Hospitals and stations are asking us for a machine that disinfects rooms at night and cleans the floor on the same round.
We need a driverless disinfection spraying robot for indoor use that also sweeps, vacuums and mops.

1. Volume: 150 a year.
2. Cost: aim for a build cost of 9,000 dollars. We are a small builder of service robots with two assemblers. No single tool may cost more than 8,000 dollars.
3. Size: it passes an 800 mm door, is at most 900 mm long and 1,500 mm high, and turns on the spot in a 1,200 mm corridor.
4. Mass: at most 75 kg empty, so that two people can load it into a van.
5. Disinfecting: it carries at least 12 L of water-based chlorine disinfectant and gives off up to 3 L/h as a fog that leaves the floor dry, from at least 1,200 mm above the floor.
6. Floor care: a mopped path at least 400 mm wide, and room for 2 L of dust.
7. Travel: 1 m/s on the level. Ramps of up to 8 degrees, tank full or empty, on dry or wet tile. Door sills of 10 mm.
8. Energy: a 24 V system that draws about 450 W in full work and runs for two hours. It recharges unattended at our docking station, which gives 29.2 V and 10 A through two sprung contacts, 100 mm apart and 470 mm above the floor. The station's infrared beacon is on the same centre line, 540 mm up.
9. Safety: it stops when touched in front or behind, and stops before stairs. Without power it stays put on the ramp, yet one person can wheel it away on the level.
10. Spills: an overfilled tank or a spill on top must not reach the electrics.
11. Daily care: whatever is emptied, washed or changed daily comes off without tools.

# The design

**What the ramp asks**

The parts add up to about 68 kg dry with cables, against a first budget of 61 kg. A brim-full tank adds 16 kg, so I size for 84 kg. On 8 degrees gravity pulls with 84 × 9.81 × sin 8° = 115 N. Mop, roller and rolling drag add about 25 N, so the wheels must push 140 N. Wet tile gives polyurethane tyres a grip of about 0.3, so 140 / 0.3 = 467 N of the robot's 824 N must stand on driven wheels. This decides the running gear.

**Decisions**

1. **Turning in the corridor: drive axle in the middle.** The far corner of the mop is at most 481 mm from the axle's middle, a circle of 962 mm. With the axle at the tail, 85 mm from the end of the 768 mm body, the bow would sweep 2 × 683 = 1,366 mm, too much for 1,200.

2. **Keeping the tyres loaded: two rockers.**
   - A middle axle needs castors at both ends. At the foot of the ramp the tyres must leave the castors' line by 168 × 250 / 418 × tan 8° = 14 mm, so a rigid chassis would lift them.
   - Soft springs set for the empty robot's 357 N would leave the tank's weight on the castors: 0.3 × 357 = 107 N of grip, and 140 are needed.
   - Each rocker therefore has a drive wheel 72 mm ahead of its pivot and a castor that touches the floor 178 mm behind it. On the level, going ahead, the wheel gets 178 / 250 = 71% of the pivot's load, whatever the tank holds. Rubber buffers let the tyre stand 16 mm above or below the castors' line.
   - The rocker is 28 mm aluminium. On the ramp, 235 N × 72 mm and 70 N × 134 mm add up to about 11 MPa of bending at the pivot bore. The tyre's 53 mm offset adds a small twist.

3. **Drive: hub motors.** Only 92 mm lies between tyre and battery, too little for an in-line gearmotor of this power. Their tyres are soft rubber, for the wet ramp with an empty tank. My other sums keep polyurethane's 0.3, as worn tyres may grip no better.

| Axis | Needed | Available | Carried by |
|---|---|---|---|
| Drive wheel | 70 N × 0.085 m = 6.0 N·m | 6 rated, 15 peak | motor's bearings, clamped 16 mm axle |
| Its brake, on the ramp | 115 / 2 × 0.085 = 4.9 N·m | 8 | spring-applied brake |
| Roller | 10 N × 0.5 × 0.045 m = 0.23 N·m at a friction of 0.5 | 0.4 rated, 0.9 peak, after the belt | 608 bearings |
| Side brush | about 0.2 N·m, to be measured | 0.5 | gearbox bearings |

   Rockers, roller frame and mop arm are passive and held down by weight. A quarter-turn lever lifts both brakes by cable without power, and its switch disables the drive.

4. **Dust.** Two side brushes feed a roller 220 mm long. It throws dirt up a duct, through which a blower draws it into a box behind. The roller lies behind the tyres, so it slides out sideways with the robot on its wheels. The box's inlet is near its top, which leaves 200 × 172 × 88 mm = 3.0 L below it, less the corners. The mop is 480 mm wide and trails last. Its edges turn up 15 mm for sills.

5. **Fog without a wet floor: ultrasonic discs.** Pressure nozzles are cheaper, but their coarse drops would wet the tile on which grip is already short. A ten-disc atomiser gives 3 L/h for 200 W, which the 450 W allow. A fan carries the fog up a 68 mm mast to three tubes.

6. **Fog unit in a rear pod.** With the whole unit inside the body, the mast would come up through the deck, where lamp, screen and filler already fill the centre line. The chamber stands higher than the tank, so overflow and drain return by gravity. The fan draws through its own duct from vents in the pod.

7. **Spills go to the floor.** The tank's spill hose crests at 707 mm, and the chamber overflows at 744 mm, so an overfilled tank runs out under the chassis first. The sloping deck drains at its lowest point through a second hose.

8. **Covers under the tool limit.** An injection mould for a shell nearly 900 mm high costs far more than 8,000 dollars. Hand-laid glass fibre takes labour that two assemblers don't have. I vacuum form 3 mm ABS over simple tools. The body is split into front and rear halves that lean in 3 degrees from the seam, so each draws off its tool.

9. **Frame and mass.** A 5 mm steel chassis is the datum and keeps weight low. Eight slotted aluminium posts carry two 3 mm aluminium shelves. In steel the shelves would weigh (0.24 + 0.16) m² × 3 mm × 5.15 kg/dm³ = 6 kg more, which leaves 1 kg under the limit.

10. **Energy.** A 25.6 V, 40 Ah pack holds 1,024 Wh, and 1,024 / 450 = 2.3 h. It lies low between the wheels. Copper contacts of 36 × 80 mm meet the dock. An ideal diode keeps them dead elsewhere.

11. **Stopping.** Empty, on wet tile, braking reaches 0.3 × 357 / 68 = 1.6 m/s², so a stop from 1 m/s takes 0.32 m plus reaction. A ranger must see floor 550 mm ahead, or speed falls to 0.5 m/s. Five cliff sensors back it up. Pressure-sensitive edges at bow and tail each inhibit travel towards the touch.

**Making**

- Covers, duct, shroud and fog chamber: vacuum formed and routed, with draft and round edges.
- Tank and dust box: rotationally moulded HDPE, hollow without seams.
- Chassis: laser cut. Brackets and shelves: laser cut and bent, so one bend radius per thickness.
- Rockers and clevises: milled 6061. Bushes, pins and hubs: turned.
- Posts, seam strips, mast and fog tubes: sawn from stock sections. Gaskets, flaps and buffers: laser cut from sheet.
- Intake duct: printed PA12, as its hollow way past the mast doesn't draw from a simple tool. The mast collar is printed in PA12 too.
- Bought: motors, castors, brushes, blower, atomiser, pump, sensors, battery, drives and computer.

**Cables and hoses**

Leads from the running gear rise beside the battery, and those from the deck come down, through grommets to one panel behind the front door. The pod has one long lead with a keyed plug. Hoses of 13 mm bend at 32 mm radius and those of 22 mm at 65 mm, so that they don't kink.

**Assembly and service**

1. Shroud, roller frame and mop arm on the bare chassis, then rockers, wheels and castors.
2. Bumper plate, blower, duct, battery tray, posts, middle shelf and panel.
3. Tank, pump, upper shelf, fog chamber and lidar. Leak test with the tank's drain plugged.
4. Brush motors, then the battery from the front.
5. Shells, door, skirts, wheel covers, brushes, mop, deck, pod, mast and dust box. Prove the stop circuit.

**Check against the brief**

1. Volume: simple tools and stock sections serve it; whether two assemblers manage 150 isn't shown until the hours per robot are worked out.
2. Cost: not costed; parts, labour and each tool need quotes before release. Vacuum forming, laser-cut sheet and bought drives serve it; the safety scanner under 9 works against it.
3. Size: met. 653 mm over the bristles, 793 long over the fog tubes, 1,344 high, turning circle under 962.
4. Mass: 68 kg by estimate, but without the scanner and wider edges under 9, so not yet shown. Add them, then weigh the first unit.
5. Disinfecting: about 14 L to the full float, met. Outlets at about 1,330 mm, met. Output, reach and dry floor are to be tested. So is how long the stainless atomiser, baffle and screws last in chlorine. About 2.5 L lies below the empty float and 2 L stays in the chamber, so a fill fogs for about 3 h.
6. Floor care: 480 mm and nearly 3 L, met. A 17 mm strip on each side, between brush and roller, is only mopped; a longer roller must close it, as longer bristles would sweep under the outer cliff sensors at the bow.
7. Travel:
   - Speed: 675°/s × 85 mm = 1.0 m/s, met.
   - Ramp: on dry tile the torque isn't shown, as 6.0 of the rated 6 N·m rests on an estimated drag of 25 N. Measure it, and work out the motors' heat or fit stronger ones. On wet tile polyurethane tyres would give a full robot 141 N of grip for 140 N, and an empty one 108 N for 118 N, so about 7 degrees. The soft rubber tyres are bought for a wet grip of at least 0.36, a tenth above the bare 0.3 × 118 / 108 = 0.33. That gives 141 × 0.36 / 0.3 = 169 N full and 108 × 0.36 / 0.3 = 130 N empty, met for grip by calculation with new tyres. The grip is to be measured on wet tile, new and worn; they may wear faster. Worn down to 0.3 they would miss the ramp with an empty tank, so they must be changed before they fall below 0.33.
   - Sills: to be tested. The drive wheels are the hardest case: with a full tank each needs 228 N × 0.040 m = 9.1 N·m, within the peak of 15, and a grip of 40 / 75 = 0.53. Wet tile gives 0.3, so from a standstill it fails there: a run-up must be worked out and programmed.
8. Energy: 2.3 h by calculation with a new pack. Two hours take 900 Wh, so it must be changed before it falls below 88%; power draw and docking to be tested.
9. Safety: brakes hold 8 N·m for 4.9. Facing downhill, a full robot's tyres hold 0.3 × 430 = 129 N for 115 N on wet tile, met; the empty one's must be worked out. With the brakes lifted, about 25 N should wheel it away on the level, to be measured with the drive's dynamic brake. Stops at stairs are to be tested. **Touch is missed:** the edges are 436 mm wide in front and 240 mm behind, and a touch beside them is not felt. Both must reach across the full width of the body, corners included: in front the skirt's bulges over the brush motors must be set back for it and the corners backed, where the motors leave the bumper plate no room, and behind the edge needs a carrier that clears the dust box and stands out as far as the pod. From 1 m/s on wet tile the robot also pushes on for 0.32 m. A safety-rated laser scanner must therefore replace the low lidar and stop the robot before it reaches anyone; its field has to be worked out from measured stops, its place in the bow and its stop circuit from the unit chosen, and its price will strain the 9,000 dollars. In a hard stop the empty body nods about 2 degrees, by estimate, which stays open: work it out with a full tank too, and limit the braking torque if the rear castors lift.
10. Spills: to be tested with a fast pour into tank and deck. By layout both run to the floor.
11. Daily care: met but for the side brushes, whose screws need a key; if the buyer washes them daily, they need a quick-release hub. The box is held by a magnet, the roller by two thumb screws and the pad by hook tape. Removing the battery is a workshop job with covers off.

The model that follows still has the short edges and the plain low lidar. I won't release it until the full-width edges and the scanner are in and the tyres' wet grip is measured.

design.py (build123d, millimetres) builds the pieces and their assembly, and ends with product, the parts list, where each made piece names the folder of its shop programs. Its other words: bodies: what moves as one, the first standing still; joins: how the copies of a body hold; joints: a tree, each at 0 in the pose drawn; stops: copies that meet at the end of a range; couples: gears, screws, belts and cables; rolls: how it runs on the floor; cables: drawn only; order: each copy with the way it comes from, and how far; show: about six seconds of the product at work; along: threaded on before the wire is fixed; carries: the load of its use; yearly: how many are made in a year; spec: the ratings, loads, sizes and flows of such a product; drives: what moves each axis; tools: tool points with their payload; tolerances: datums, sizes and fits that matter, by piece. Part 1 of 5:

FILE: design.py
"""Disinfection spraying mobile robot: a floor sweeper with an ultrasonic fog unit. The front is -y."""

import functools
import math

from build123d import *


# ---------------------------------------------------------------- sizes: skin
FRONT, REAR = -1, 1
SIDES = (-1, 1)
WALL = 3  # every vacuum-formed cover
DRAFT = 3
SEAM, CAP_GAP, POD_GAP = 1.5, 3.5, 1.5  # between the shells, under the cap, round the pod
SEAM_STRIP, LOWER_STRIP, UPPER_STRIP = (30, 3, 6), (372, 344), (757, 230)  # width, thickness, fall of its roof; foot and length of each
SEAL_H, SEAL_W, SEAL_LIP = 4.7, 6.5, (3, 14)  # the seal under the cap, free
BODY_ROWS = {  # z: half width, then reach and fullness of the front half and of the rear half
    90: (292, (334, 2.7), (294, 3.05)),
    1060: (221, (232, 2.2), (238, 2.2)),
}
SHELL_Z0 = 139
RECESS_Z, RECESS_H, RECESS_Y, RECESS_R, RECESS_DRAFT = 819, 76, 203, 250, 12
RECESS_EDGE, RECESS_ROOT = 9, 14
LIDAR_WINDOW = (112, 76)
DOOR_Z0, DOOR_Z1, DOOR_HALF, DOOR_R, DOOR_GAP = 311, 743, (188, 172), 16, 1
DOOR_SCREWS = {325: (-168, 0, 168), 726: (-157, 0, 157)}  # z: x
LUG_T = 6
EYE_Z, EYE_D = 941, 9
SONAR_Z, SONAR_PORT = (478, 690), (42, 21)
DEPTH_Z, DEPTH_CAMERA = 380, (90, 30, 28)
FLOOR_RANGER_Z, SENSOR_SLOT = 230, (95, 17)
PORT_PLAY = 0.1
TOP_Z, TOP_SLOPE, TOP_EDGE, CAP_H = 1015, 5, 9, 10
RIM_W, WELL_DEPTH, WELL_FLARE, CAP_OPENING = 44, 24, 20, (148, 152)
DECK_T, DECK_SCREW_X, DECK_SCREW_Y = 3, 161, (-55, 35)
LAMP_AT, STOP_AT, SCREEN_AT, FILLER_AT = (0, -132), (-106, 68), (0, -20), (0, 112)
SCUPPER_AT, PANEL_DRILL = (0, -176), 22.5  # the lowest place of the well
ANTENNA_AT, ANTENNA, ANTENNA_STUD = (200, -45), (18, 20), 8
FILLER_D, PANEL_HOLE = 42, 22.3  # 22.3 is the IEC 60947-5-1 panel hole
SCREEN, SCREEN_PICTURE, SCREEN_BEZEL = (174, 110), (154, 86), 9  # the cut-out of a 7 inch monitor, whose case holds a panel of 165 x 100
SKIRT_Z0, LEDGE_Z, SKIRT_Z1, SKIRT_EDGE = 45, 92, 138, 7
RAKE_Y, RAKE = 200, 6  # the rear skirt's lower edge rises over the mop: from this y, degrees
BAND = {FRONT: (311, 340, 900, 195), REAR: (311, 340, 900, 165)}  # half width, reach, radius of the end, radius of the corners
RISER = {FRONT: (295, 286, 700, 190), REAR: (295, 322, 886, 160)}
HUMP_AT, HUMP_R, HUMP_Z, HUMP_EDGE = (242, -207), 64, 174, 24  # the corner pods over the brush motors
LOW_WINDOW = 92
BUMPER_W, BUMPER_H, BUMPER_T, BUMPER_Z = 436, 24, 9, 67
CLIFF_HOLDER, CLIFF_TURN, CLIFF_SET = (66, 27, 25), 10, 22  # the three lips under the skirt: size, degrees apart on its bow, set back
COVER_X, COVER_L, COVER_TOP, COVER_SHOULDER, COVER_EDGE = 320, 224, 410, 378, 14
INSERT, INSERT_Z, INSERT_T, INSERT_OPENING, RANGER_PITCH = (172, 60), 312, 2, 24, 42
POD_W, POD_Z0, POD_Z1, POD_Y0, POD_Y1, POD_R, POD_EDGE = 308, 328, 905, 196, 410, 34, 15
MAST_Y, MAST_D, MAST_WALL, MAST_TOP = 320, 68, 3, 1240
MAST_LEAD, MAST_LEAD_ANGLE, MAST_LEAD_R = 4, 15, 0.5  # the foot's lead-in for the O-ring, to ISO 3601-2: length, degrees, radius of its edges
HEAD_H, HEAD_TURN, HEAD_SPIGOT, HEAD_CROWN, HEAD_EDGE, HEAD_BORE = 52, -40, 22, 60, 10, (48, 40)
BRANCH, BRANCH_L, BRANCH_RISE, BRANCH_Z, BRANCH_WAYS = (40, 21), 190, 27, 8, (0, -90, 180)
BRANCH_WALL, BRANCH_SEAT, BRANCH_THROAT = 2, 25, 8
BRUSH_AT, BRUSH_D, BRUSH_DISC = (226, -210), 200, 100  # only bristles stand outside the skirt
BOX_W, BOX_Z0, BOX_Z1 = 206, 142, 298
SERVICE_GAP = (80, 208, 88)  # in the +x flank, behind the drive wheel, for the roller brush: from y, to y, height
EXHAUST_AT, EXHAUST_HOLE, VENT_HOLE = (68, 227), 50, 42  # (y, z) on the +x flank, in the rear shell, in the wheel cover

# ---------------------------------------------------------------- sizes: running gear, all
THIN, SHELF_T = 2, 3  # brackets, shelves
CHASSIS_Z, CHASSIS_T = 100, 5
FLOOR = CHASSIS_Z + CHASSIS_T  # the top of the chassis
CHASSIS_EDGE = [(168, -226), (272, -138), (280, -104), (305, -104), (305, 104), (280, 104), (262, 150), (244, 174), (158, 174), (158, 254), (128, 266)]
CHASSIS_WINDOW = (170, 120, -90)  # under the battery's tray: width, length, y
TRACK, WHEEL_D, WHEEL_W, AXLE_D, AXLE_FLATS = 490, 170, 46, 16, 14  # 6.5 inch hub motor
AXLE_Z, TYRE_ROOM, WHEEL_SWAY, AXLE_WAY = WHEEL_D / 2, 7, 10, (100, 72)  # in the chassis: beside a tyre, ahead of and behind it, round the axle
ARM_X, ARM_W, PIVOT_Y, PIVOT_Z, TAIL_Y = 192, 28, 72, 134, 224  # each arm rocks on its pivot, between a drive wheel and a rear castor
ARM_TOP, ARM_BELLY, ARM_FOOT, ARM_BOSS, TAIL_T = 147, 121, AXLE_Z - AXLE_FLATS / 2 + 0.5, 25, 16  # the clamp squeezes the axle by its last 0.5
ARM_STOPS = {FRONT: (-50, 128), REAR: (155, 124)}  # y of a buffer, z of the arm's face over it
CLAMP_PITCH, CLAMP_T, M6_DEPTH, STEM_D, STEM_L = 30, 8, 16, 12, 15
PIN_D, BUSH_D, BUSH_FLANGE, BUSH_L = 12, 16, 1.5, 13
CLEVIS_W, CLEVIS_L, CLEVIS_GAP, CLEVIS_BASE, CLEVIS_EYE = 46, 48, 31.4, 11, 14
CLEVIS_SCREWS, CLEVIS_DOWELS, DOWEL_D, DOWEL_L, DOWEL_DEPTH = ((0, -15), (0, 15)), ((-11, -17), (11, 17)), 6, 12, 7
DOWEL_SEAT, DIAMOND_SHANK = DOWEL_D - 0.02, DOWEL_D + 0.01  # the press fit in a clevis: its reamed holes, and a shank of m6
DIAMOND_D, DIAMOND_L, DIAMOND_LAND, DIAMOND_FLANK = 5.96, 5.5, 1, 30  # the head of a clevis's second pin: across its lands, length, width of a land, degrees of a flank
BUFFER_D, BUFFER_T = 22, 8
BRAKE_D, BRAKE_T, BRAKE_STOP = 56, 12, 46  # on a hub motor's inner side; how far above the axle its release cable ends
LEAD_WAY, FLOOR_OUTLET, GROMMET_HOLE, LEAD_HOLE = (150, -189), (190, -95), 30, 12  # the lead ways lie beside the battery's way out; a sensor's plug passes a lead hole
BUMPER_PLATE_Z, BUMPER_POSTS, BUMPER_PLAY, SPACER_D, CASTOR_ROOM = 61, ((85, -205), (118, -178)), 1.5, 20, 70
BUMPER_PLATE_EDGE = [(64, -200), (108, -164), (132, -164), (132, -200), (BUMPER_W / 2, -275), (BUMPER_W / 2, -400)]
CLIFF, CLIFF_R, CLIFF_LEAD, CLIFF_PITCH, CLIFF_SINK, FLANK_CLIFF = (44, 14, 18), 3, -10, 55, 5, (290, -66)
CASTORS, CASTOR_D, CASTOR_TRAIL, CASTOR_HOLES = [(0, -194), (-ARM_X, TAIL_Y), (ARM_X, TAIL_Y)], 75, 26, (52, 40)
BRUSH_TOP, HUB_PCD, HUB_L, HUB_SET = 35, 32, 18, 12
GEARMOTOR_Z, GEARMOTOR_PCD, BRUSH_BRACKET_SCREWS = 60, 28, ((48, -12), (48, 12))
HINGE_D, HINGE_GAP, HINGE_L, HINGE_FLANGE = 10, 1, 4.5, (18, 2)  # the bushes on which roller frame and mop arm swing
ROLLER_Y, ROLLER_D, ROLLER_HALF, ROLLER_BITE, ROLLER_FLOAT = 128, 90, 110, 3, (-7, 9)  # clear behind the tyres, so that it comes out sideways
ROLLER_Z = ROLLER_D / 2 - ROLLER_BITE
ROLLER_X, ROLLER_PIVOT, FRAME_Z, FRAME_EYE, HANGER_W = 128, (8, 56), (30, 76), 25, 28  # ROLLER_X: half the room between the frame's arms
HOLDER_D, HOLDER_L, HOLDER_FLANGE, HOLDER_PCD, BEARING_W = 28, 19, 5, 38, 7
IDLER_Y, IDLER_Z, IDLER_LAP, IDLER_SCREW_Z, IDLER_FLAP_T = (65, 182), (14, 88), 15, (38, 66), 3  # the plate that closes the shroud's open end; how far it laps the frame
DRIVE_D, DRIVE_FLATS, DRIVE_L, END_PLAY = 12, 9, 10, 0.3  # the end of the shaft on which the brush slips
PULLEY_X, PULLEY_W, PULLEY_SET, BELT_CENTRES, BELT_RISE, BELT_T, PULLEY_TEETH = 140, 12, 16, 81.2, 7, 1.5, (45, 15)  # HTD 255-3M-9
MOTOR_HOLES, BELT_TAKE_UP = 31, 4
MOTOR_Y, MOTOR_Z = ROLLER_Y - BELT_CENTRES * math.cos(math.radians(BELT_RISE)), ROLLER_Z + BELT_CENTRES * math.sin(math.radians(BELT_RISE))
SHROUD_X, SHROUD_R, SHROUD_Y, SHROUD_Z0, TOWER_D = 123.5, 50, ROLLER_Y + 1.5, 14, 18  # inside sizes
TOWERS = [(s * 80, SHROUD_Y + k * 34) for s in SIDES for k in (FRONT, REAR)]  # they carry the shroud's screws
FLAP_H, FLAP_T, FLAP_GAP = 28, 2, {FRONT: 6, REAR: 2}  # the air comes in under the front flap
THROAT, DUCT, DUCT_FLANGE, BULKHEAD_Y = (50, 20), (58, 22), 17, 106
PORTS_Z, INLET_X, BLOWER_X, AIR_PORT, BLOWER_PCD, BLOWER_EAR = 255, -58, 45, 44, 112, 5
MAGNET_T, BOX_GASKET, GASKET_W, KNOB_Z = 4.5, 6.4, 6.5, 250
RUNNER_X, RUNNER_Y, RUNNER_L, RUNNER_TONGUE, RUNNER_LIP = 90, 178, 84, (80, 268), (16, 20)  # the tongue's half width and end; its lip's length and fall
BOX_Y, BOX_EDGE, BOX_LID, LID_Y, LID_T, LID_SEAT, LID_SCREW_X = BULKHEAD_Y + MAGNET_T, 10, (168, 114), 200, 3, (20, 8), 74
INLET_FLAP, FLAP_STRIP, FLAP_SCREWS = (56, 62, 1), 10, (22, 29)  # the screws' place about the inlet
MOP_W, MOP_FLAT, MOP_LIP, MOP_LIP_H, MOP_R, PAD_T, MOP_SCREWS = 480, (329, 381), 25, 15, 20, 10, (60, 26)  # the lips: degrees, height
MOP_ARM_X, MOP_ARM_Z, MOP_CRANK, MOP_PIVOT, MOP_STOP, MOP_SLOT, MOP_BIAS = 50, 56, 30, (204, 42), 40, (22, 12), 4.5  # the stop: behind the pivot, its slot, degrees that this lies higher

# ---------------------------------------------------------------- sizes: frame, liquid and electrics, all
MID_Z, UPPER_Z = 366, 753  # the tops of the two shelves
LOWER_POSTS = [(s * x, y) for x, y in ((158, -155), (160, 135)) for s in SIDES]
UPPER_POSTS = [(s * x, y) for x, y in ((178, -115), (178, 100)) for s in SIDES]
TONGUE = 118  # half the width of the shelves inside the pod
MID_EDGE = [(52, -297), (52, -228), (150, -218), (205, -160), (250, -55), (250, 55), (200, 160), (TONGUE, 185)]
UPPER_EDGE = [(95, -212), (200, -134), (226, -50), (226, 50), (200, 125), (TONGUE, 165)]
MID_WAYS, UPPER_WAYS, WAY_D = ((-95, -183), (95, -183)), ((-78, -172), (78, -172)), 46  # cable ways
SPILL_WAY = (200, 60)  # for the hoses that lead spills to the floor
TAB_Y, TAB_DROP, TAB_REACH = 28, 18, 34
BATTERY, BATTERY_Y, BATTERY_SOCKET, BATTERY_PLUG = (260, 170, 180), -80, (0, -140), (36, 16, 25)
STRAP_W, STRAP_PAD, BATTERY_PAD, TANK_PAD, TANK_PLAY = 40, 10, 7.5, 6.5, 3  # a pad free and as squeezed; play and pad take up the 1% by which a rotomoulding strays
TANK, TANK_Y, TANK_WALL, TANK_DRAFT, TANK_EDGE, TANK_GROOVE = (296, 250, 246), 37, 4, 1.5, 20, 5
NECK_D, NECK_H, HOSE_WAY, TRAY_LIP = 41, 32, 60, 22
HOSE, WIDE_HOSE, FILLER_HOSE = (13, 8.7), (22, 16), (46, 38)  # outside and bore
HOSE_BEND, WIDE_BEND = 32, 65  # the least radii that the two smaller hoses take without kinking
TANK_Z = MID_Z + THIN
TANK_PORTS = ((-55, 405), (50, 405), (0, 576))  # to the pump, from the valve, from the overflow
TANK_FLOATS = ((100, 410), (100, 578))  # empty, full
TANK_DRAIN, TANK_SPILL, DRAIN_WAY, WIDE_TAIL_D, WIDE_BORE = (-110, 50), (-95, 94), 44, 20, 12  # in the tank's floor, and in its top
COCK_AT, COCK_AXIS, RELEASE_AT, RELEASE_L = (-165, 285), 24, (165, 285), 45  # (x, z) on the rear shell: drain cock and brake release
RELEASE_PEG = (4, 17)  # it takes the lever's torque: diameter, and how far above the axis
TAIL_D, TAIL_BORE, TAIL_SPIGOT, FLOAT_D, FLOAT_HOLE, BUNG_LIP = 14, 5, 5, 16, 23, 2
CHAMBER, CHAMBER_Y, CHAMBER_DRAFT, CHAMBER_FLANGE, GASKET_SQUEEZED = (184, 204, 82), 277, 4, (234, 250), 2
SEAL_T, SEAL_SQUEEZED = 1.5, 1.15  # the washers under the screws of atomiser and deck
RAIL_X, RAIL_PITCH, RAIL_LEG = 108, 66, 30
CHAMBER_SCREWS = [(s * RAIL_X, (k - 1.5) * RAIL_PITCH) for s in SIDES for k in range(4)]
RAIL_Y = CHAMBER_Y - 2 * RAIL_PITCH  # a rail's middle: four screws behind it hold the chamber, four ahead the rail
CHAMBER_PORTS, ATOMISER_Y, ATOMISER_SCREWS, LIQUID = ((-55, -62), (50, -62), (0, -62)), 30, ((-55, 30), (55, 30)), 70  # inlet, drain, overflow
HOOD_Z = UPPER_Z + WALL + GASKET_SQUEEZED
HOOD_TOP = HOOD_Z + CHAMBER[2] + WALL
FAN_Y, FAN_W, FAN_H, FAN_HOLES, FAN_BORE = 233, 80, 25, 71.5, 74  # 80 mm fan frame
GLAND_AT, GLAND_HOLE = (-62, 295), 12.5  # for an M12 cable gland
INTAKE_X, INTAKE_Y, INTAKE_GAP, INTAKE_PAD = (-80, 44, 92), (364, 401), 3, (36, 8)  # its left end, and both sides of its way past the mast; its mouth; under the pod's roof; the filter's height and free thickness
SOCKET_H, SOCKET_SPIGOT, SOCKET_SEAT = 34, 64, 6
MAST_FOOT = HOOD_TOP + SOCKET_SEAT
PUMP_AT, VALVE_AT, POD_SOCKET_AT, POD_SOCKET_H = (-55, 300), (50, 290), (-95, 207), 24
PANEL_Y, PANEL_W, PANEL_SCREW_Y = -112, 300, -129
ON_PANEL = {  # middle (x, z), and the screws about it
    "Servo drive": ((-68, 450), ((-70, 0), (70, 0))),
    "Contactor": ((50, 450), ((0, -29), (0, 29))),
    "Main fuse": ((112, 450), ((0, -38), (0, 38))),
    "Key fuse": ((112, 522), ((-21, 0), (21, 0))),
    "Charge fuse": ((112, 387), ((-21, 0), (21, 0))),
    "Charge diode": ((-100, 387), ((-34, 0), (34, 0))),
    "Edge relay": ((10, 387), ((-49, 0), (49, 0))),
    "Atomiser relay": ((-112, 522), ((-21, 0), (21, 0))),
    "Bus block": ((0, 522), ((-66, 0), (66, 0))),
    "Computer": ((-72, 635), ((-55, -72), (55, -72), (-55, 72), (55, 72))),
}
BOARD, BOARD_AT, BOARD_T, BOARD_LIFT = (116, 160), (78, 636), 2, 8
BOARD_HOLES = [(s * (BOARD[0] / 2 - 5), y) for s in SIDES for y in (-75, -35, 75)]
CLIFF_PLUGS, RANGER_PLUGS, SONAR_PLUGS = [f"cliff {k}" for k in range(1, 6)], ["front ranger", "right ranger", "left ranger"], ["upper sonar", "lower sonar"]
SOCKETS = {  # one for each lead: JST series, pins, place on the board
    "computer": ("VH", 4, (-39, 68)), "stop": ("VH", 5, (-13, 68)), "edge": ("XH", 4, (13, 68)), "lamp": ("XH", 2, (39, 68)), "coil": ("XH", 3, (-42, -46)),
    **{name: ("XH", 2, (12 * k - 30, -46)) for k, name in enumerate(("pump", "valve", "fan", "atomiser", "right brush", "left brush"))},
    **{name: ("PH", 3, (9.5 * k - 49, -58)) for k, name in enumerate(SONAR_PLUGS + RANGER_PLUGS + CLIFF_PLUGS)},
    **{name: ("PH", 2, (8 * k - 43, -70)) for k, name in enumerate(("tank float", "tray float", "docked"))},
    "speeds": ("PH", 4, (-17, -70)), "drive": ("PH", 5, (-4, -70)), "pod": ("PH", 6, (11, -70)), "power": ("VH", 2, (26, -70)),
}
LIDAR, LIDAR_Y, LIDAR_PCD = (103, 70), -200, 40
LOW_LIDAR, LOW_LIDAR_Y, LOW_LIDAR_Z = (86, 70), -272, 94
KEY_Z, CONTACT, CONTACTS, CONTACT_PITCH, POD_SCREW_X = 620, (36, 80, 3), ((-50, 470), (50, 470)), 56, (-90, 90, -30, 30)
TERMINAL_HOLE = 16  # in the pod: a terminal's nut bears on the copper of its contact, not on plastic
DOCK_Z, REAR_RANGER_Z, REAR_SONARS, REAR_EDGE_W, REAR_EDGE_Z, REAR_EDGE_LEAD = 540, 414, ((-95, 575), (95, 575)), 240, 366, (-100, 360)  # on the back of the pod
JUNCTION, JUNCTION_AT = (80, 50, 25), (-70, 630)
CLIP_RISE = 7  # a cable's middle over the foot of its clip
POD_LEADS = ("charge plus", "charge minus", "rear edge", "key in", "key out", "pod sensors")
POST_CLIPS = {  # lead: side, z
    "empty": (1, 470), "valve": (1, 540), "full": (1, 610), "tray": (1, 690), "pump": (-1, 590),
    **{lead: (-1, 420 + 22 * k) for k, lead in enumerate(POD_LEADS)},
}
VENT, VENT_Z = (150, 7), (851, 862, 873)  # the fog fan's intake

UP = (Align.CENTER, Align.CENTER, Align.MIN)
DOWN = (Align.CENTER, Align.CENTER, Align.MAX)


# ---------------------------------------------------------------- outlines and forms
def slope(degrees):
    return math.tan(math.radians(degrees))


def mirrored(x, y):
    """A place on each side of the centre line."""
    return [(s * x, y) for s in SIDES]


def oval_point(half, reach, n, side, t, draft):
    """A point of a half oval (n: 2 an ellipse, 3 full) that leans in from its ends by draft."""
    r = (abs(math.cos(t)) ** n + abs(math.sin(t)) ** n) ** (-1 / n)
    depth = reach * r * math.sin(t)
    return Vector((half - slope(draft) * depth) * r * math.cos(t), side * depth)


def oval(half, reach, n, side, inset=0.0, draft=0):
    """A half oval from +x round the front or the rear to -x, set in by inset."""
    at = lambda t: oval_point(half, reach, n, side, min(max(t, 0), math.pi), draft)
    turns = [math.pi * k / 24 for k in range(25)]
    ways = [(at(t + 1e-4) - at(t - 1e-4)).normalized() for t in turns]
    points = [at(t) + Vector(-w.Y, w.X) * (side * inset) for t, w in zip(turns, ways)]
    points[0].Y = points[-1].Y = 0
    step = (points[1] - points[0]).length
    return Edge.make_spline(points, [ways[0] * step, ways[-1] * step], parameters=list(range(25)), scale=False)


def half_face(curve, z=0):
    return Pos(0, 0, z) * Face(Wire([curve, Edge.make_line(curve @ 1, curve @ 0)]))


def body_curve(z, side, inset=0.0):
    half, front, rear = BODY_ROWS[z]
    return oval(half, *(front if side == FRONT else rear), side, inset, DRAFT)


def skin(side, t, z):
    """The point of the body's outer skin at angle t and height z."""
    (z0, low), (z1, high) = BODY_ROWS.items()
    a, b = (oval_point(row[0], *row[1 if side == FRONT else 2], side, t, DRAFT) for row in (low, high))
    return a + (b - a) * ((z - z0) / (z1 - z0)) + Vector(0, 0, z)


def on_skin(side, z, x=None, y=None):
    """A plane that touches the skin at height z and at x (or at y, on the +x side); its z points outward, its x is level."""
    lo, hi = 0, math.pi if y is None else math.pi / 2
    for _ in range(40):
        t = (lo + hi) / 2
        p = skin(side, t, z)
        lo, hi = (t, hi) if (p.X > x if y is None else abs(p.Y) < abs(y)) else (lo, t)
    along = (skin(side, t + 1e-3, z) - skin(side, t - 1e-3, z)) * side
    return Plane(p, x_dir=along, z_dir=along.cross(skin(side, t, z + 1) - p))


@functools.cache
def half_body(side, inset=0.0):
    """The tapered body's front or rear half, longer than the shells."""
    with BuildPart() as body:
        loft([half_face(body_curve(z, side, inset), z) for z in BODY_ROWS], ruled=True)
    return body.part


def slab(z0, z1, y0=-500, y1=500):
    return Solid.make_box(1000, y1 - y0, z1 - z0, Plane((-500, y0, z0)))


@functools.cache
def front_form(inset=0.0):
    """The front half with its lidar recess."""
    root, half, flare = RECESS_R - inset, RECESS_H / 2 + inset * (1 / math.cos(math.radians(RECESS_DRAFT)) - slope(RECESS_DRAFT)), 100 * slope(RECESS_DRAFT)
    with BuildPart() as scoop:
        with BuildSketch(Plane.XZ.offset(RECESS_Y - RECESS_R)) as section:
            Polygon((root, RECESS_Z - half), (root + 100, RECESS_Z - half - flare), (root + 100, RECESS_Z + half + flare), (root, RECESS_Z + half), align=None)
            fillet(section.vertices().group_by(Axis.X)[0], RECESS_ROOT + inset)
        revolve(axis=Axis((0, RECESS_R - RECESS_Y, 0), (0, 0, -1)), revolution_arc=180)
    with BuildPart() as form:
        add(half_body(FRONT, inset))
        add(scoop.part, mode=Mode.SUBTRACT)
        fillet(form.faces().sort_by(SortBy.AREA)[-1].inner_wires()[0].edges(), RECESS_EDGE - inset)
    return form.part


def door_outline(grow=0.0):
    """Seen from the front: x across, y up."""
    low, high = (h + grow for h in DOOR_HALF)
    with BuildSketch() as outline:
        Polygon((-low, DOOR_Z0 - grow), (low, DOOR_Z0 - grow), (high, DOOR_Z1 + grow), (-high, DOOR_Z1 + grow), align=None)
        fillet(outline.vertices(), DOOR_R + grow)
    return outline.sketch


def port(size, z, play=PORT_PLAY, x=0):
    """A round-ended sensor port, seen from the front."""
    with BuildSketch(mode=Mode.PRIVATE) as face, Locations((x, z)):
        SlotOverall(size[0] + 2 * play, size[1] + 2 * play)
    return face.sketch


def rounded(w, h, r, at=(0, 0)):
    with BuildSketch(mode=Mode.PRIVATE) as face, Locations(at):
        RectangleRounded(w, h, r)
    return face.sketch


def disc(d, at=(0, 0)):
    with BuildSketch(mode=Mode.PRIVATE) as face, Locations(at):
        Circle(d / 2)
    return face.sketch


def front_shell_windows():
    return [door_outline(DOOR_GAP), rounded(*LIDAR_WINDOW, 6.5, (0, RECESS_Z)), port(SENSOR_SLOT, FLOOR_RANGER_Z), disc(EYE_D + 2 * PORT_PLAY, (0, EYE_Z))]


def door_windows():
    return [*(port(SONAR_PORT, z) for z in SONAR_Z), rounded(DEPTH_CAMERA[0] + 3, DEPTH_CAMERA[2] + 3, 4, (0, DEPTH_Z))]


def pod_outline(inset=0.0):
    return rounded(POD_W - 2 * inset, POD_Z1 - POD_Z0 - 2 * inset, POD_R - inset, (0, (POD_Z0 + POD_Z1) / 2))


def rear_shell_windows():
    return [pod_outline(-POD_GAP), rounded(BOX_W + 3, BOX_Z1 - SHELL_Z0 + 31, 8, (0, (SHELL_Z0 + BOX_Z1 - 9) / 2))]


def shell_screws(side):
    """Where a shell is screwed to the frame, as planes on the skin."""
    right = [on_skin(side, z - TAB_DROP, y=TAB_Y) for z in (MID_Z - SHELF_T, UPPER_Z - SHELF_T)]
    flip = lambda v, s=1: Vector(-v.X, v.Y, v.Z) * s
    return right + [Plane(flip(p.origin), x_dir=flip(p.x_dir, -1), z_dir=flip(p.z_dir)) for p in right]


def door_screws(z):
    return [on_skin(FRONT, z, x=x) for x in DOOR_SCREWS[z]]


def through_skin(planes, d=4.5):
    with Locations(*planes):
        Cylinder(d / 2, 4 * WALL, rotation=(0, 0, 45), mode=Mode.SUBTRACT)


TOP = Plane(Location((0, 0, TOP_Z), (TOP_SLOPE, 0, 0)))
COCK = on_skin(REAR, COCK_AT[1], x=COCK_AT[0])
RELEASE = on_skin(REAR, RELEASE_AT[1], x=RELEASE_AT[0])
PEG = RELEASE.location * Pos(0, RELEASE_PEG[1])
EXHAUST = Plane(on_skin(REAR, EXHAUST_AT[1], y=EXHAUST_AT[0]).origin, z_dir=(1, 0, 0))


def make_front_shell():
    with BuildPart() as shell:
        add(front_form() & slab(SHELL_Z0, 1100, y1=-SEAM / 2))
        split(bisect_by=TOP.offset(-CAP_H - CAP_GAP), keep=Keep.BOTTOM)
        add(front_form(WALL), mode=Mode.SUBTRACT)
        for window in front_shell_windows():
            extrude(Plane.XZ.offset(100) * window, amount=260, dir=(0, -1, 0), mode=Mode.SUBTRACT)
        through_skin(shell_screws(FRONT))
    return shell.part


def make_rear_shell():
    with BuildPart() as shell:
        add(half_body(REAR) & slab(SHELL_Z0, 1100, y0=SEAM / 2))
        split(bisect_by=TOP.offset(-CAP_H - CAP_GAP), keep=Keep.BOTTOM)
        add(half_body(REAR, WALL), mode=Mode.SUBTRACT)
        for window in rear_shell_windows():
            extrude(Plane.XZ.offset(-100) * window, amount=260, dir=(0, 1, 0), mode=Mode.SUBTRACT)
        through_skin(shell_screws(REAR))
        through_skin([COCK, RELEASE], PANEL_DRILL)
        through_skin([PEG], RELEASE_PEG[0] + 0.1)
        with Locations(EXHAUST):
            Cylinder(EXHAUST_HOLE / 2, 10 * WALL, mode=Mode.SUBTRACT)
    return shell.part


STRIP_EDGE = round(SEAM_STRIP[0] / 2 * slope(SEAM_STRIP[2]), 2)
STRIP_SECTION = [(-SEAM_STRIP[0] / 2, -SEAM_STRIP[1]), (SEAM_STRIP[0] / 2, -SEAM_STRIP[1]), (SEAM_STRIP[0] / 2, -STRIP_EDGE), (0, 0), (-SEAM_STRIP[0] / 2, -STRIP_EDGE)]


def seam_strip(length):
    """Bonded inside the rear shell's edge; the front shell laps over it."""
    with BuildPart() as strip:
        with BuildSketch():
            Polygon(*STRIP_SECTION, align=None)
        extrude(amount=length)
    return strip.part


def make_lower_seam_strip():
    return seam_strip(LOWER_STRIP[1])


def make_upper_seam_strip():
    return seam_strip(UPPER_STRIP[1])


def on_seam(z):
    """A place inside the seam on the +x flank: z runs up it, y outward."""
    foot, above_it = (skin(REAR, 0, height) for height in (z, z + 1))
    return Plane(foot - Vector(WALL + 0.1, 0), x_dir=(0, -1, 0), z_dir=above_it - foot).location


def make_door():
    with BuildPart() as door:
        extrude(Plane.XZ.offset(100) * door_outline(), amount=260, dir=(0, -1, 0))
        add(half_body(FRONT), mode=Mode.INTERSECT)
        add(half_body(FRONT, WALL), mode=Mode.SUBTRACT)
        for window in door_windows():
            extrude(Plane.XZ.offset(100) * window, amount=260, dir=(0, -1, 0), mode=Mode.SUBTRACT)
        through_skin([p for z in DOOR_SCREWS for p in door_screws(z)])
    return door.part


DECK = TOP.offset(-WELL_DEPTH)  # the floor of the well, on which the deck panel lies
DECK_SCREWS = [(s * DECK_SCREW_X, y) for s in SIDES for y in DECK_SCREW_Y]


def rim_outline(inset=0.0):
    """The body's outline at the seam under the top cap, in the plane of the top."""
    points = []
    for side, steps in ((REAR, range(16)), (FRONT, range(16, 0, -1))):
        for k in steps:
            low, high = (TOP.to_local_coords(skin(side, math.pi * k / 16, z)) for z in BODY_ROWS)
            p = low + (high - low) * ((-CAP_H - low.Z) / (high.Z - low.Z))
            points.append(Vector(p.X, p.Y))
    ways = [(points[(k + 1) % 32] - points[k - 1]).normalized() for k in range(32)]
    return Face(Wire([Edge.make_spline([p + Vector(-w.Y, w.X) * inset for p, w in zip(points, ways)], periodic=True, parameters=list(range(33)))]))


@functools.cache
def cap_form(inset=0.0):
    """The top of the body in its own plane: a round rim and a well."""
    with BuildPart() as form:
        loft([Pos(0, 0, z) * rim_outline(inset + (z + CAP_H) * slope(DRAFT)) for z in (-WELL_DEPTH - 32, -inset)], ruled=True)
        loft([Pos(0, 0, z - inset) * rim_outline(RIM_W - inset * 0.7 - (z + WELL_DEPTH) * slope(WELL_FLARE)) for z in (-WELL_DEPTH, 5)], ruled=True, mode=Mode.SUBTRACT)
        fillet(form.edges().group_by(Axis.Z)[-1], TOP_EDGE - inset)
    return form.part


def cap_opening():
    return rounded(2 * CAP_OPENING[0], 2 * CAP_OPENING[1], CAP_OPENING[0] - 8)


def make_top_cap():
    with BuildPart() as cap:
        add(cap_form())
        add(cap_form(WALL), mode=Mode.SUBTRACT)
        with BuildSketch(Plane.XY.offset(-CAP_H)):  # the rim is trimmed higher than the floor of the well
            Rectangle(600, 600)
            add(rim_outline(2 * CAP_H), mode=Mode.SUBTRACT)
        extrude(amount=-50, mode=Mode.SUBTRACT)
        with BuildSketch(Plane.XY.offset(-WELL_DEPTH)):
            add(cap_opening())
            with Locations(*DECK_SCREWS):
                Circle(4.5 / 2)
            with Locations(SCUPPER_AT):
                Circle(PANEL_DRILL / 2)
        extrude(amount=2 * WALL, both=True, mode=Mode.SUBTRACT)
        with Locations(*mirrored(*ANTENNA_AT)):
            Cylinder(ANTENNA_STUD / 2 + 0.25, 4 * WALL, mode=Mode.SUBTRACT)
    return cap.part


def make_cap_seal():
    """A bought sponge profile, drawn free: its bead closes the gap under the cap, its lip keeps the shells' top edges in line."""
    with BuildPart() as seal:
        for inset, height in ((0, SEAL_H), (SEAL_W - SEAL_LIP[0], SEAL_LIP[1])):
            with BuildSketch(Plane.XY.offset(-CAP_H)):
                add(rim_outline(inset))
                add(rim_outline(SEAL_W), mode=Mode.SUBTRACT)
            extrude(amount=height, dir=(0, 0, -1))
    return seal.part


def make_deck():
    with BuildPart() as deck:
        with BuildSketch():
            add(rim_outline(RIM_W + 1.5))
            with Locations(LAMP_AT, STOP_AT, SCUPPER_AT):
                Circle(PANEL_HOLE / 2, mode=Mode.SUBTRACT)
            with Locations(FILLER_AT):
                Circle(FILLER_D / 2 + 0.2, mode=Mode.SUBTRACT)
            add(rounded(*SCREEN, 3, SCREEN_AT), mode=Mode.SUBTRACT)
            with Locations(*DECK_SCREWS):
                Circle(5 / 2, mode=Mode.SUBTRACT)
        extrude(amount=DECK_T, dir=(0, 0, 1))
    return deck.part


def bow(row, inset=0.0):
    """A skirt's outline at its lower edge: straight flanks, round corners and bowed ends."""
    half, reach, radius, corner = row
    with BuildSketch(mode=Mode.PRIVATE) as outline:
        Rectangle(2 * (half - inset), 3 * reach)
        for s in SIDES:
            with Locations((0, s * (reach - radius))):
                Circle(radius - inset, mode=Mode.INTERSECT)
        fillet(outline.vertices(), corner - inset)
    return outline.sketch


def tier(row, top, inset):
    """One step of a skirt, with draft and a round top edge."""
    with BuildPart() as step:
        extrude(Pos(0, 0, SKIRT_Z0 - 8) * bow(row, inset - 8 * slope(DRAFT)), amount=top - inset - SKIRT_Z0 + 8, taper=DRAFT)
        fillet(step.edges().group_by(Axis.Z)[-1], SKIRT_EDGE - inset)
    return step.part


@functools.cache
def skirt_form(side, inset=0.0):
    with BuildPart() as form:
        add(tier(BAND[side], LEDGE_Z, inset))
        add(tier(RISER[side], SKIRT_Z1, inset))
        if side == FRONT:
            with BuildPart(mode=Mode.PRIVATE) as hump:
                with BuildSketch(Plane.XY.offset(SKIRT_Z0 - 8)):
                    Circle(HUMP_R - inset)
                extrude(amount=HUMP_Z - inset - SKIRT_Z0 + 8, taper=DRAFT)
                fillet(hump.edges().sort_by(Axis.Z)[-1], HUMP_EDGE - inset)
            with Locations(*mirrored(*HUMP_AT)):
                add(hump.part)
    return form.part


SKIRT_END = COVER_L / 2 + 0.5
SKIRT_OPENING = {  # the +x half of what is routed out of a skirt's top, from its open end
    FRONT: [(228, -90), (228, -195), (LOW_WINDOW / 2, -195), (LOW_WINDOW / 2, -300)],
    REAR: [(228, 90), (228, 205), (209, 242), (84, 242), (84, 288)],
}
SKIRT_BOSSES = {FRONT: mirrored(256, -128) + mirrored(110, -212), REAR: mirrored(246, 128) + mirrored(118, 252)}


def symmetric(half, r=0):
    """A face from the corners of its +x half."""
    with BuildSketch(mode=Mode.PRIVATE) as face:
        Polygon(*half, *((-x, y) for x, y in reversed(half)), align=None)
        if r:
            fillet(face.vertices(), r)
    return face.sketch


def hump_clearance():
    """What the front shell takes out of the corner pods."""
    rim = [skin(FRONT, math.radians(t), SHELL_Z0) for t in range(20, 66, 5)]
    with BuildSketch(mode=Mode.PRIVATE) as room:
        with BuildLine():
            edge = Spline([(p.X + 0.8, p.Y - 0.8) for p in rim])
            Polyline(edge @ 1, (rim[-1].X, rim[0].Y), edge @ 0)
        make_face()
        mirror(about=Plane.YZ)
    return room.sketch


BUMPER_LEAD = Plane((0, (BUMPER_Z + 4 - SKIRT_Z0) * slope(DRAFT) - BAND[FRONT][1], BUMPER_Z + 4), z_dir=(0, -1, 0))


def service_gap():
    """Seen from the +x side; it runs out at the lower edge."""
    y0, y1, top = SERVICE_GAP
    return rounded(y1 - y0, top - 20, 8, ((y0 + y1) / 2, top / 2 + 10))


def make_skirt(side):
    with BuildPart() as skirt:
        add(skirt_form(side) & slab(SKIRT_Z0, 200, *sorted((side * SKIRT_END, side * 500))))
        add(skirt_form(side, WALL), mode=Mode.SUBTRACT)
        extrude(Pos(0, 0, LEDGE_Z + 0.5 if side == FRONT else SKIRT_Z1 - 10) * symmetric(SKIRT_OPENING[side], 8), amount=100, dir=(0, 0, 1), mode=Mode.SUBTRACT)
        if side == FRONT:
            extrude(Pos(0, 0, SKIRT_Z1 + 0.5) * hump_clearance(), amount=50, dir=(0, 0, 1), mode=Mode.SUBTRACT)
            through_skin([BUMPER_LEAD], LEAD_HOLE)
        else:
            extrude(Plane.YZ.offset(COVER_X) * service_gap(), amount=40, dir=(-1, 0, 0), mode=Mode.SUBTRACT)
            split(bisect_by=Plane((0, RAKE_Y, SKIRT_Z0), z_dir=(0, -slope(RAKE), 1)), keep=Keep.TOP)
    return skirt.part


def make_front_skirt():
    return make_skirt(FRONT)


def make_rear_skirt():
    return make_skirt(REAR)


# A wheel cover is drawn on its rim, which leans with the body: x along the robot, y up the rim, z outward.
RIM_LOW, RIM_HIGH = (on_skin(FRONT, z, y=COVER_L / 2).origin for z in (SHELL_Z0, COVER_TOP))
COVER_LEAN = math.degrees(math.atan2(RIM_LOW.X - RIM_HIGH.X, RIM_HIGH.Z - RIM_LOW.Z))
COVER_RIM = Plane((RIM_LOW.X + 1.5 + (SHELL_Z0 - SKIRT_Z0) * slope(COVER_LEAN), 0, SKIRT_Z0 - 3), x_dir=(0, 1, 0), z_dir=(1, 0, slope(COVER_LEAN)))


def cover_plane(plane):
    """A plane of the robot's +x side in the wheel cover's own frame."""
    return Plane(COVER_RIM.location.inverse() * plane.location)


@functools.cache
def cover_form(inset=0.0):
    shoulder = Vector(COVER_X, 0, COVER_SHOULDER)
    fall = Vector(COVER_TOP - COVER_SHOULDER, 0, COVER_X - RIM_HIGH.X)
    with BuildPart() as form:
        with BuildSketch(Plane.XY.offset(-8)), Locations((0, 200)):
            Rectangle(COVER_L - 2 * inset + 16 * slope(DRAFT), 460)
        extrude(amount=100, taper=DRAFT)
        split(bisect_by=cover_plane(Plane.YZ.offset(COVER_X - inset)), keep=Keep.BOTTOM)
        split(bisect_by=cover_plane(Plane(shoulder, z_dir=fall).offset(-inset)), keep=Keep.BOTTOM)
        base, foot = form.faces().sort_by(Axis.Z)[0], form.faces().sort_by(Axis.Y)[0]
        fillet(form.edges() - base.edges() - foot.edges(), COVER_EDGE - inset)
    return form.part


def cover_scallop():
    """The arc in the cover's top that follows the body, seen along the rim: x as the cover's, y outward."""
    crown = COVER_RIM.to_local_coords(skin(FRONT, 0, COVER_TOP - 8)).Z
    with BuildSketch(mode=Mode.PRIVATE) as scallop:
        with BuildLine():
            arc = ThreePointArc((-COVER_L / 2 - 6, -1), (0, crown + 0.5), (COVER_L / 2 + 6, -1))
            Line(arc @ 1, arc @ 0)
        make_face()
    return scallop.sketch


SCALLOP_Y = COVER_TOP - SKIRT_Z0 - 25
COVER_HOLES = [(INSERT_OPENING, 0), *((5, s * RANGER_PITCH / 2) for s in SIDES)]  # behind the window: for the ranger, and for the tips of its screws


def cover_face(along, z=INSERT_Z):
    return cover_plane(Plane.YZ.offset(COVER_X).shift_origin((COVER_X, along, z)))


def make_wheel_cover():
    with BuildPart() as cover:
        add(cover_form() & slab(0, 100, y0=0))
        add(cover_form(WALL), mode=Mode.SUBTRACT)
        extrude(Plane.XZ.offset(-SCALLOP_Y) * cover_scallop(), amount=60, dir=(0, 1, 0), mode=Mode.SUBTRACT)
        for d, along in COVER_HOLES:
            through_skin([cover_face(along)], d)
    return cover.part


def make_vented_cover():
    """The wheel cover of the +x flank: the blower's air leaves through it, and the roller brush passes its rear corner."""
    with BuildPart() as cover:
        add(make_wheel_cover())
        through_skin([cover_face(*EXHAUST_AT)], VENT_HOLE)
        extrude(cover_face(0, 0) * service_gap(), amount=50, dir=-cover_face(0).z_dir, mode=Mode.SUBTRACT)
    return cover.part


def make_side_window():
    with BuildPart() as window:
        with BuildSketch():
            RectangleRounded(*INSERT, 8)
        extrude(amount=INSERT_T)
    return window.part


@functools.cache
def pod_form(inset=0.0):
    with BuildPart() as form:
        extrude(Plane.XZ.offset(8 - POD_Y0) * pod_outline(inset - 8 * slope(DRAFT)), amount=POD_Y1 - inset - POD_Y0 + 8, dir=(0, 1, 0), taper=DRAFT)
        fillet(form.edges().group_by(Axis.Y)[-1], POD_EDGE - inset)
    return form.part


def pod_vents():
    return [rounded(*VENT, VENT[1] / 2 - 0.1, (0, z)) for z in VENT_Z]


def pod_windows():
    return {
        "key switch": disc(PANEL_HOLE, (0, KEY_Z)), "docking receiver": port(SENSOR_SLOT, DOCK_Z), "floor ranger": port(SENSOR_SLOT, REAR_RANGER_Z),
        **{f"ultrasonic port {k}": port(SONAR_PORT, z, x=x) for k, (x, z) in enumerate(REAR_SONARS, 1)},
    }


COLLAR_Z = POD_Z1 - (MAST_Y - POD_Y0) * slope(DRAFT)
POD_SCREWS = [(x, MID_Z + 19) for x in POD_SCREW_X[:2]] + [(x, UPPER_Z - SHELF_T - 19) for x in POD_SCREW_X]
CONTACT_SCREWS = [(x, z + s * CONTACT_PITCH / 2) for s in SIDES for x, z in CONTACTS]


def make_pod():
    with BuildPart() as pod:
        add(pod_form() & slab(0, 1000, y0=POD_Y0))
        add(pod_form(WALL), mode=Mode.SUBTRACT)
        with BuildSketch(Plane.XZ.offset(-POD_Y1)):
            add([*pod_vents(), *pod_windows().values(), disc(LEAD_HOLE - 2, REAR_EDGE_LEAD)])
            with Locations(*POD_SCREWS, *CONTACT_SCREWS):
                Circle(4.5 / 2)
            with Locations(*CONTACTS):
                Circle(TERMINAL_HOLE / 2)
        extrude(amount=2 * WALL, both=True, mode=Mode.SUBTRACT)
        with Locations((0, MAST_Y, COLLAR_Z)):
            Cylinder(MAST_D / 2 + 1, 40, mode=Mode.SUBTRACT)
    return pod.part

def make_mast():
    """Its tapered foot, smeared with silicone grease, spreads the O-ring as it goes into the socket."""
    outer, inner, top = MAST_D / 2, MAST_D / 2 - MAST_WALL, MAST_TOP - MAST_FOOT
    lead_in = [(outer - MAST_LEAD * slope(MAST_LEAD_ANGLE), 0), (outer, MAST_LEAD)]
    with BuildPart() as mast:
        with BuildSketch(Plane.XZ) as wall:
            Polygon((inner, 0), *lead_in, (outer, top), (inner, top), align=None)
            fillet([wall.vertices().sort_by_distance(corner)[0] for corner in lead_in], MAST_LEAD_R)
        revolve(axis=Axis.Z)
    return mast.part


HEAD_R, SPIGOT_R = MAST_D / 2 + 1, MAST_D / 2 - MAST_WALL - 0.15
HEAD_SHOULDER = math.asin((HEAD_R - HEAD_EDGE) / (HEAD_CROWN - HEAD_EDGE))
DOME = [(0, HEAD_H), (HEAD_CROWN * math.sin(HEAD_SHOULDER), HEAD_H - HEAD_CROWN * (1 - math.cos(HEAD_SHOULDER))), (HEAD_R, HEAD_H - HEAD_CROWN + (HEAD_CROWN - HEAD_EDGE) * math.cos(HEAD_SHOULDER))]
SPIGOT = [(SPIGOT_R - 0.6, -HEAD_SPIGOT), (SPIGOT_R, 1 - HEAD_SPIGOT), (SPIGOT_R, 0), (HEAD_R, 0)]
BRANCHES = [Pos(0, 0, BRANCH_Z) * Rot(0, 0, way) * Rot(0, 90 - BRANCH_RISE, 0) for way in BRANCH_WAYS]  # z along each branch


def branch_section(grow):
    with BuildSketch(mode=Mode.PRIVATE) as section:
        SlotOverall(BRANCH[0] + 2 * grow, BRANCH[1] + 2 * grow, rotation=90)
    return section.sketch


def make_nozzle_hub():
    with BuildPart() as hub:
        with BuildSketch(Plane.XZ):
            with BuildLine():
                RadiusArc(DOME[0], DOME[1], HEAD_CROWN)
                RadiusArc(DOME[1], DOME[2], HEAD_EDGE)
                r, z = HEAD_BORE[0] / 2, HEAD_BORE[1]
                Polyline(DOME[2], *SPIGOT[::-1], (r, -HEAD_SPIGOT), (r, z), (0, z), DOME[0])
            make_face()
        revolve(axis=Axis.Z)
        for branch in BRANCHES:  # a seat for each branch, and the way to it
            for grow, start in ((0.1, BRANCH_SEAT), (-BRANCH_WALL, BRANCH_THROAT)):
                extrude(branch * Pos(0, 0, start) * branch_section(grow), amount=50, mode=Mode.SUBTRACT)
    return hub.part


def make_nozzle_branch():
    with BuildPart() as branch:
        with BuildSketch():
            add(branch_section(0))
            add(branch_section(-BRANCH_WALL), mode=Mode.SUBTRACT)
        extrude(amount=BRANCH_L - BRANCH_SEAT)
    return branch.part


def make_bumper():
    """A bought pressure-sensitive safety edge, bent round the skirt."""
    with BuildPart() as strip:
        add(tier(BAND[FRONT], LEDGE_Z, -BUMPER_T))
        extrude(Plane.XZ.offset(200) * rounded(BUMPER_W, BUMPER_H, 7, (0, BUMPER_Z)), amount=200, dir=(0, -1, 0), mode=Mode.INTERSECT)
        add(tier(BAND[FRONT], LEDGE_Z, -0.1), mode=Mode.SUBTRACT)
    return strip.part


def make_rear_edge():
    with BuildPart() as strip:
        extrude(rounded(REAR_EDGE_W, BUMPER_H, 7), amount=BUMPER_T)
    return strip.part


def make_side_brush():
    """A bought brush: a small disc, and 36 long splayed tufts that yield to a door frame or a ramp; z = 0 is the floor."""
    # The tufts end where the floor bends them
    with BuildPart() as brush:
        with Locations((0, 0, BRUSH_TOP - 10)):
            Cylinder(BRUSH_DISC / 2, 10, align=UP)
        with BuildPart(mode=Mode.PRIVATE) as tuft:
            for r, z, w, h in ((BRUSH_DISC / 2 - 3, BRUSH_TOP - 9.5, 7, 9), (BRUSH_D / 2, 0, 15, 13)):
                with BuildSketch(Plane.YZ.offset(r)), Locations((0, z + h / 2)):
                    Rectangle(w, h)
            loft(ruled=True)
        with PolarLocations(0, 36):
            add(tuft.part)
        with PolarLocations(HUB_PCD / 2, 3):
            Cylinder(4.5 / 2, 100, mode=Mode.SUBTRACT)
    return brush.part


# ---------------------------------------------------------------- places: a screw's z points to its head
def above(z, points):
    return [Pos(x, y, z) for x, y in points]


def below(z, points):
    return [Pos(x, y, z) * Rot(180, 0, 0) for x, y in points]


def facing(side, y, points):
    """Places on a wall across the robot, at (x, z), that look to the front or the rear."""
    return [Pos(x, y, z) * Rot(-90 * side, 0, 0) for x, z in points]


def each(places, local):
    return [place * one for place in places for one in local]


def sunk(places, depth):
    return each(places, [Pos(0, 0, -depth)])


def behind(places, depth):
    """Where the nuts of these screws sit."""
    return each(places, [Pos(0, 0, -depth) * Rot(180, 0, 0)])


def ring(d, count, start=0):
    return [(d / 2 * math.cos(t), d / 2 * math.sin(t)) for k in range(count) for t in [math.radians(start + 360 * k / count)]]


def grid(w, h):
    return [(sx * w / 2, sy * h / 2) for sx in SIDES for sy in SIDES]


def outward(x, y, z):
    """A place on each flank: its z points outward, its y up."""
    return [Plane((s * x, y, z), x_dir=(0, s, 0), z_dir=(s, 0, 0)).location for s in SIDES]


def holes(places, d, depth=12, over=0.0):
    """Holes from each place down its z, in the part that is being built."""
    with Locations(*sunk(places, -over)):
        Cylinder(d / 2, depth + over, align=DOWN, mode=Mode.SUBTRACT)


def folded(points, t):
    """The section of a bent strip about its middle line; the inside radius is one thickness."""
    line = [Vector(p) for p in points]
    ways = [(b - a).normalized() for a, b in zip(line, line[1:])]
    left = [Vector(-w.Y, w.X) for w in ways]
    mitres = [left[0], *((a + b) / (1 + a.dot(b)) for a, b in zip(left, left[1:])), left[-1]]
    with BuildSketch(mode=Mode.PRIVATE) as section:
        Polygon(*(p - m * (t / 2) for p, m in zip(line, mitres)), *(p + m * (t / 2) for p, m in zip(line[::-1], mitres[::-1])), align=None)
        for p, m, a, b in zip(line[1:], mitres[1:], ways, ways[1:]):
            inward = m * math.copysign(t / 2, a.cross(b).Z)
            fillet(section.vertices().sort_by_distance(p + inward)[0], t)
            fillet(section.vertices().sort_by_distance(p - inward)[0], 2 * t)
    return section.sketch


def hat(half, foot, z0, z1, t):
    """The section of a strap or bridge: feet on z0, the top's underside at z1, legs at half."""
    right = [(half, z1 + t / 2), (half, z0 + t / 2), (half + foot, z0 + t / 2)]
    return folded([(-x, z) for x, z in right[::-1]] + right, t)


def profile(points):
    """The half section (r, z) of a round piece."""
    with BuildSketch(Plane.XZ, mode=Mode.PRIVATE) as section:
        Polygon(*points, align=None)
    return section.sketch


def stepped(*steps):
    """The outline (r, z) of a round piece from (diameter, from z, to z)."""
    return [(d / 2, z) for d, *ends in steps for z in ends]


ARMS = [Plane.YZ.offset(s * ARM_X).location for s in SIDES]  # x astern from the axle, y up from the floor
PIVOT = (PIVOT_Y, PIVOT_Z)
CLEVISES = above(FLOOR, mirrored(ARM_X, PIVOT_Y))
DOWELS = each(CLEVISES, above(DOWEL_DEPTH - DOWEL_L, CLEVIS_DOWELS[:1]))
DIAMOND_PINS = each(CLEVISES, [Plane((*CLEVIS_DOWELS[1], DOWEL_DEPTH - DOWEL_L), x_dir=Vector(CLEVIS_DOWELS[0]) - Vector(CLEVIS_DOWELS[1]), z_dir=(0, 0, 1)).location])  # x points at the dowel
WHEELS = outward(TRACK / 2, 0, AXLE_Z)
CLAMPS = below(AXLE_Z - AXLE_FLATS / 2, mirrored(ARM_X, 0))
BUFFERS = above(FLOOR, [spot for y, _ in ARM_STOPS.values() for spot in mirrored(ARM_X, y)])
BRUSHES = [Pos(x, y) * Rot(0, 0, 90 + math.copysign(45, x)) for x, y in mirrored(*BRUSH_AT)]  # x points inboard
HOLDER_PLACE, PLUG = (outward(ROLLER_X + plates * SHELF_T - HOLDER_L, ROLLER_Y, ROLLER_Z)[k] for k, plates in enumerate((1, 2)))
ROLLER, MOTOR = (outward(0, y, z)[0] for y, z in ((ROLLER_Y, ROLLER_Z), (MOTOR_Y, MOTOR_Z)))  # z toward the belt, on the -x side
PINION = MOTOR * Pos(0, 0, PULLEY_X + PULLEY_W) * Rot(0, 180, 0)  # its hub points to the motor
HINGES = [  # roller frame, mop arm, mop stop; each on the outer face of the piece that it is screwed to
    *outward(ROLLER_X - HINGE_GAP, *ROLLER_PIVOT), *outward(MOP_ARM_X + SHELF_T, *MOP_PIVOT), *outward(MOP_ARM_X + SHELF_T, MOP_PIVOT[0] + MOP_STOP, MOP_PIVOT[1]),
]
SPACERS = [spot for post in BUMPER_POSTS for spot in mirrored(*post)]
CLIFFS = [  # the tops of the holders: three along the bow, and one ahead and outboard of each drive wheel
    *(Pos(0, BAND[FRONT][2] - BAND[FRONT][1], BUMPER_PLATE_Z) * Rot(0, 0, k * CLIFF_TURN) * Pos(0, CLIFF_SET - BAND[FRONT][2]) for k in (0, *SIDES)),
    *(Pos(x, y, CHASSIS_Z) * Rot(0, 0, 90) for x, y in mirrored(*FLANK_CLIFF)),
]
CLIFF_LEADS = each(CLIFFS, [Pos(CLIFF_LEAD, 0)])
FLANKS = [Rot(0, 0, 180), Rot(0, 0, 0)]  # what is drawn for the +x flank, on both
SHELL_SCREWS = [p for side in (FRONT, REAR) for p in shell_screws(side)]
TABS = [Plane(p.origin, x_dir=(p.z_dir.X, p.z_dir.Y, 0)).location for p in SHELL_SCREWS]
TAB_LEAN = sum(math.degrees(math.asin(p.z_dir.Z)) for p in SHELL_SCREWS) / len(SHELL_SCREWS)
TRAY = Pos(0, CHAMBER_Y, UPPER_Z + WALL) * Rot(0, 180, 0)
HOOD = Pos(0, CHAMBER_Y, HOOD_Z)
HOOD_HOLES = each([Pos(0, FAN_Y)], above(HOOD_TOP, grid(FAN_HOLES, FAN_HOLES)))
DUCT_INSERTS = behind(HOOD_HOLES, -FAN_H)
TRAY_BOTTOM = UPPER_Z - CHAMBER[2]
BOARD_PLACE = facing(FRONT, PANEL_Y + THIN - BOARD_LIFT, [BOARD_AT])[0]
LIDAR_Z = RECESS_Z - LIDAR[1] / 2 + 0.5
BATTERY_Z = FLOOR + THIN
BATTERY_STRAP_X, TANK_STRAP_X, STRAP_FOOT = BATTERY[0] / 2 + 2, TANK[0] / 2 + TANK_PLAY + THIN / 2, 28
TANK_SEAT = TANK_Z + TANK[2] - TANK_GROOVE


def tank_port(x, z):
    """A place on the tank's rear wall."""
    rise = z - TANK_Z - TANK[2] / 2
    return Pos(x, TANK_Y + TANK[1] / 2 - abs(rise) * slope(TANK_DRAFT), z) * Rot(math.copysign(TANK_DRAFT, rise) - 90, 0, 0)


TANK_TAILS = [tank_port(*p) for p in TANK_PORTS]
WIDE_TAILS = below(TANK_Z, [TANK_DRAIN]) + above(TANK_Z + TANK[2], [TANK_SPILL])
TRAY_TAILS = below(TRAY_BOTTOM, [(x, CHAMBER_Y + y) for x, y in CHAMBER_PORTS])
FLOAT_DEPTH = CHAMBER[2] - LIQUID + 14  # under the tray's flange
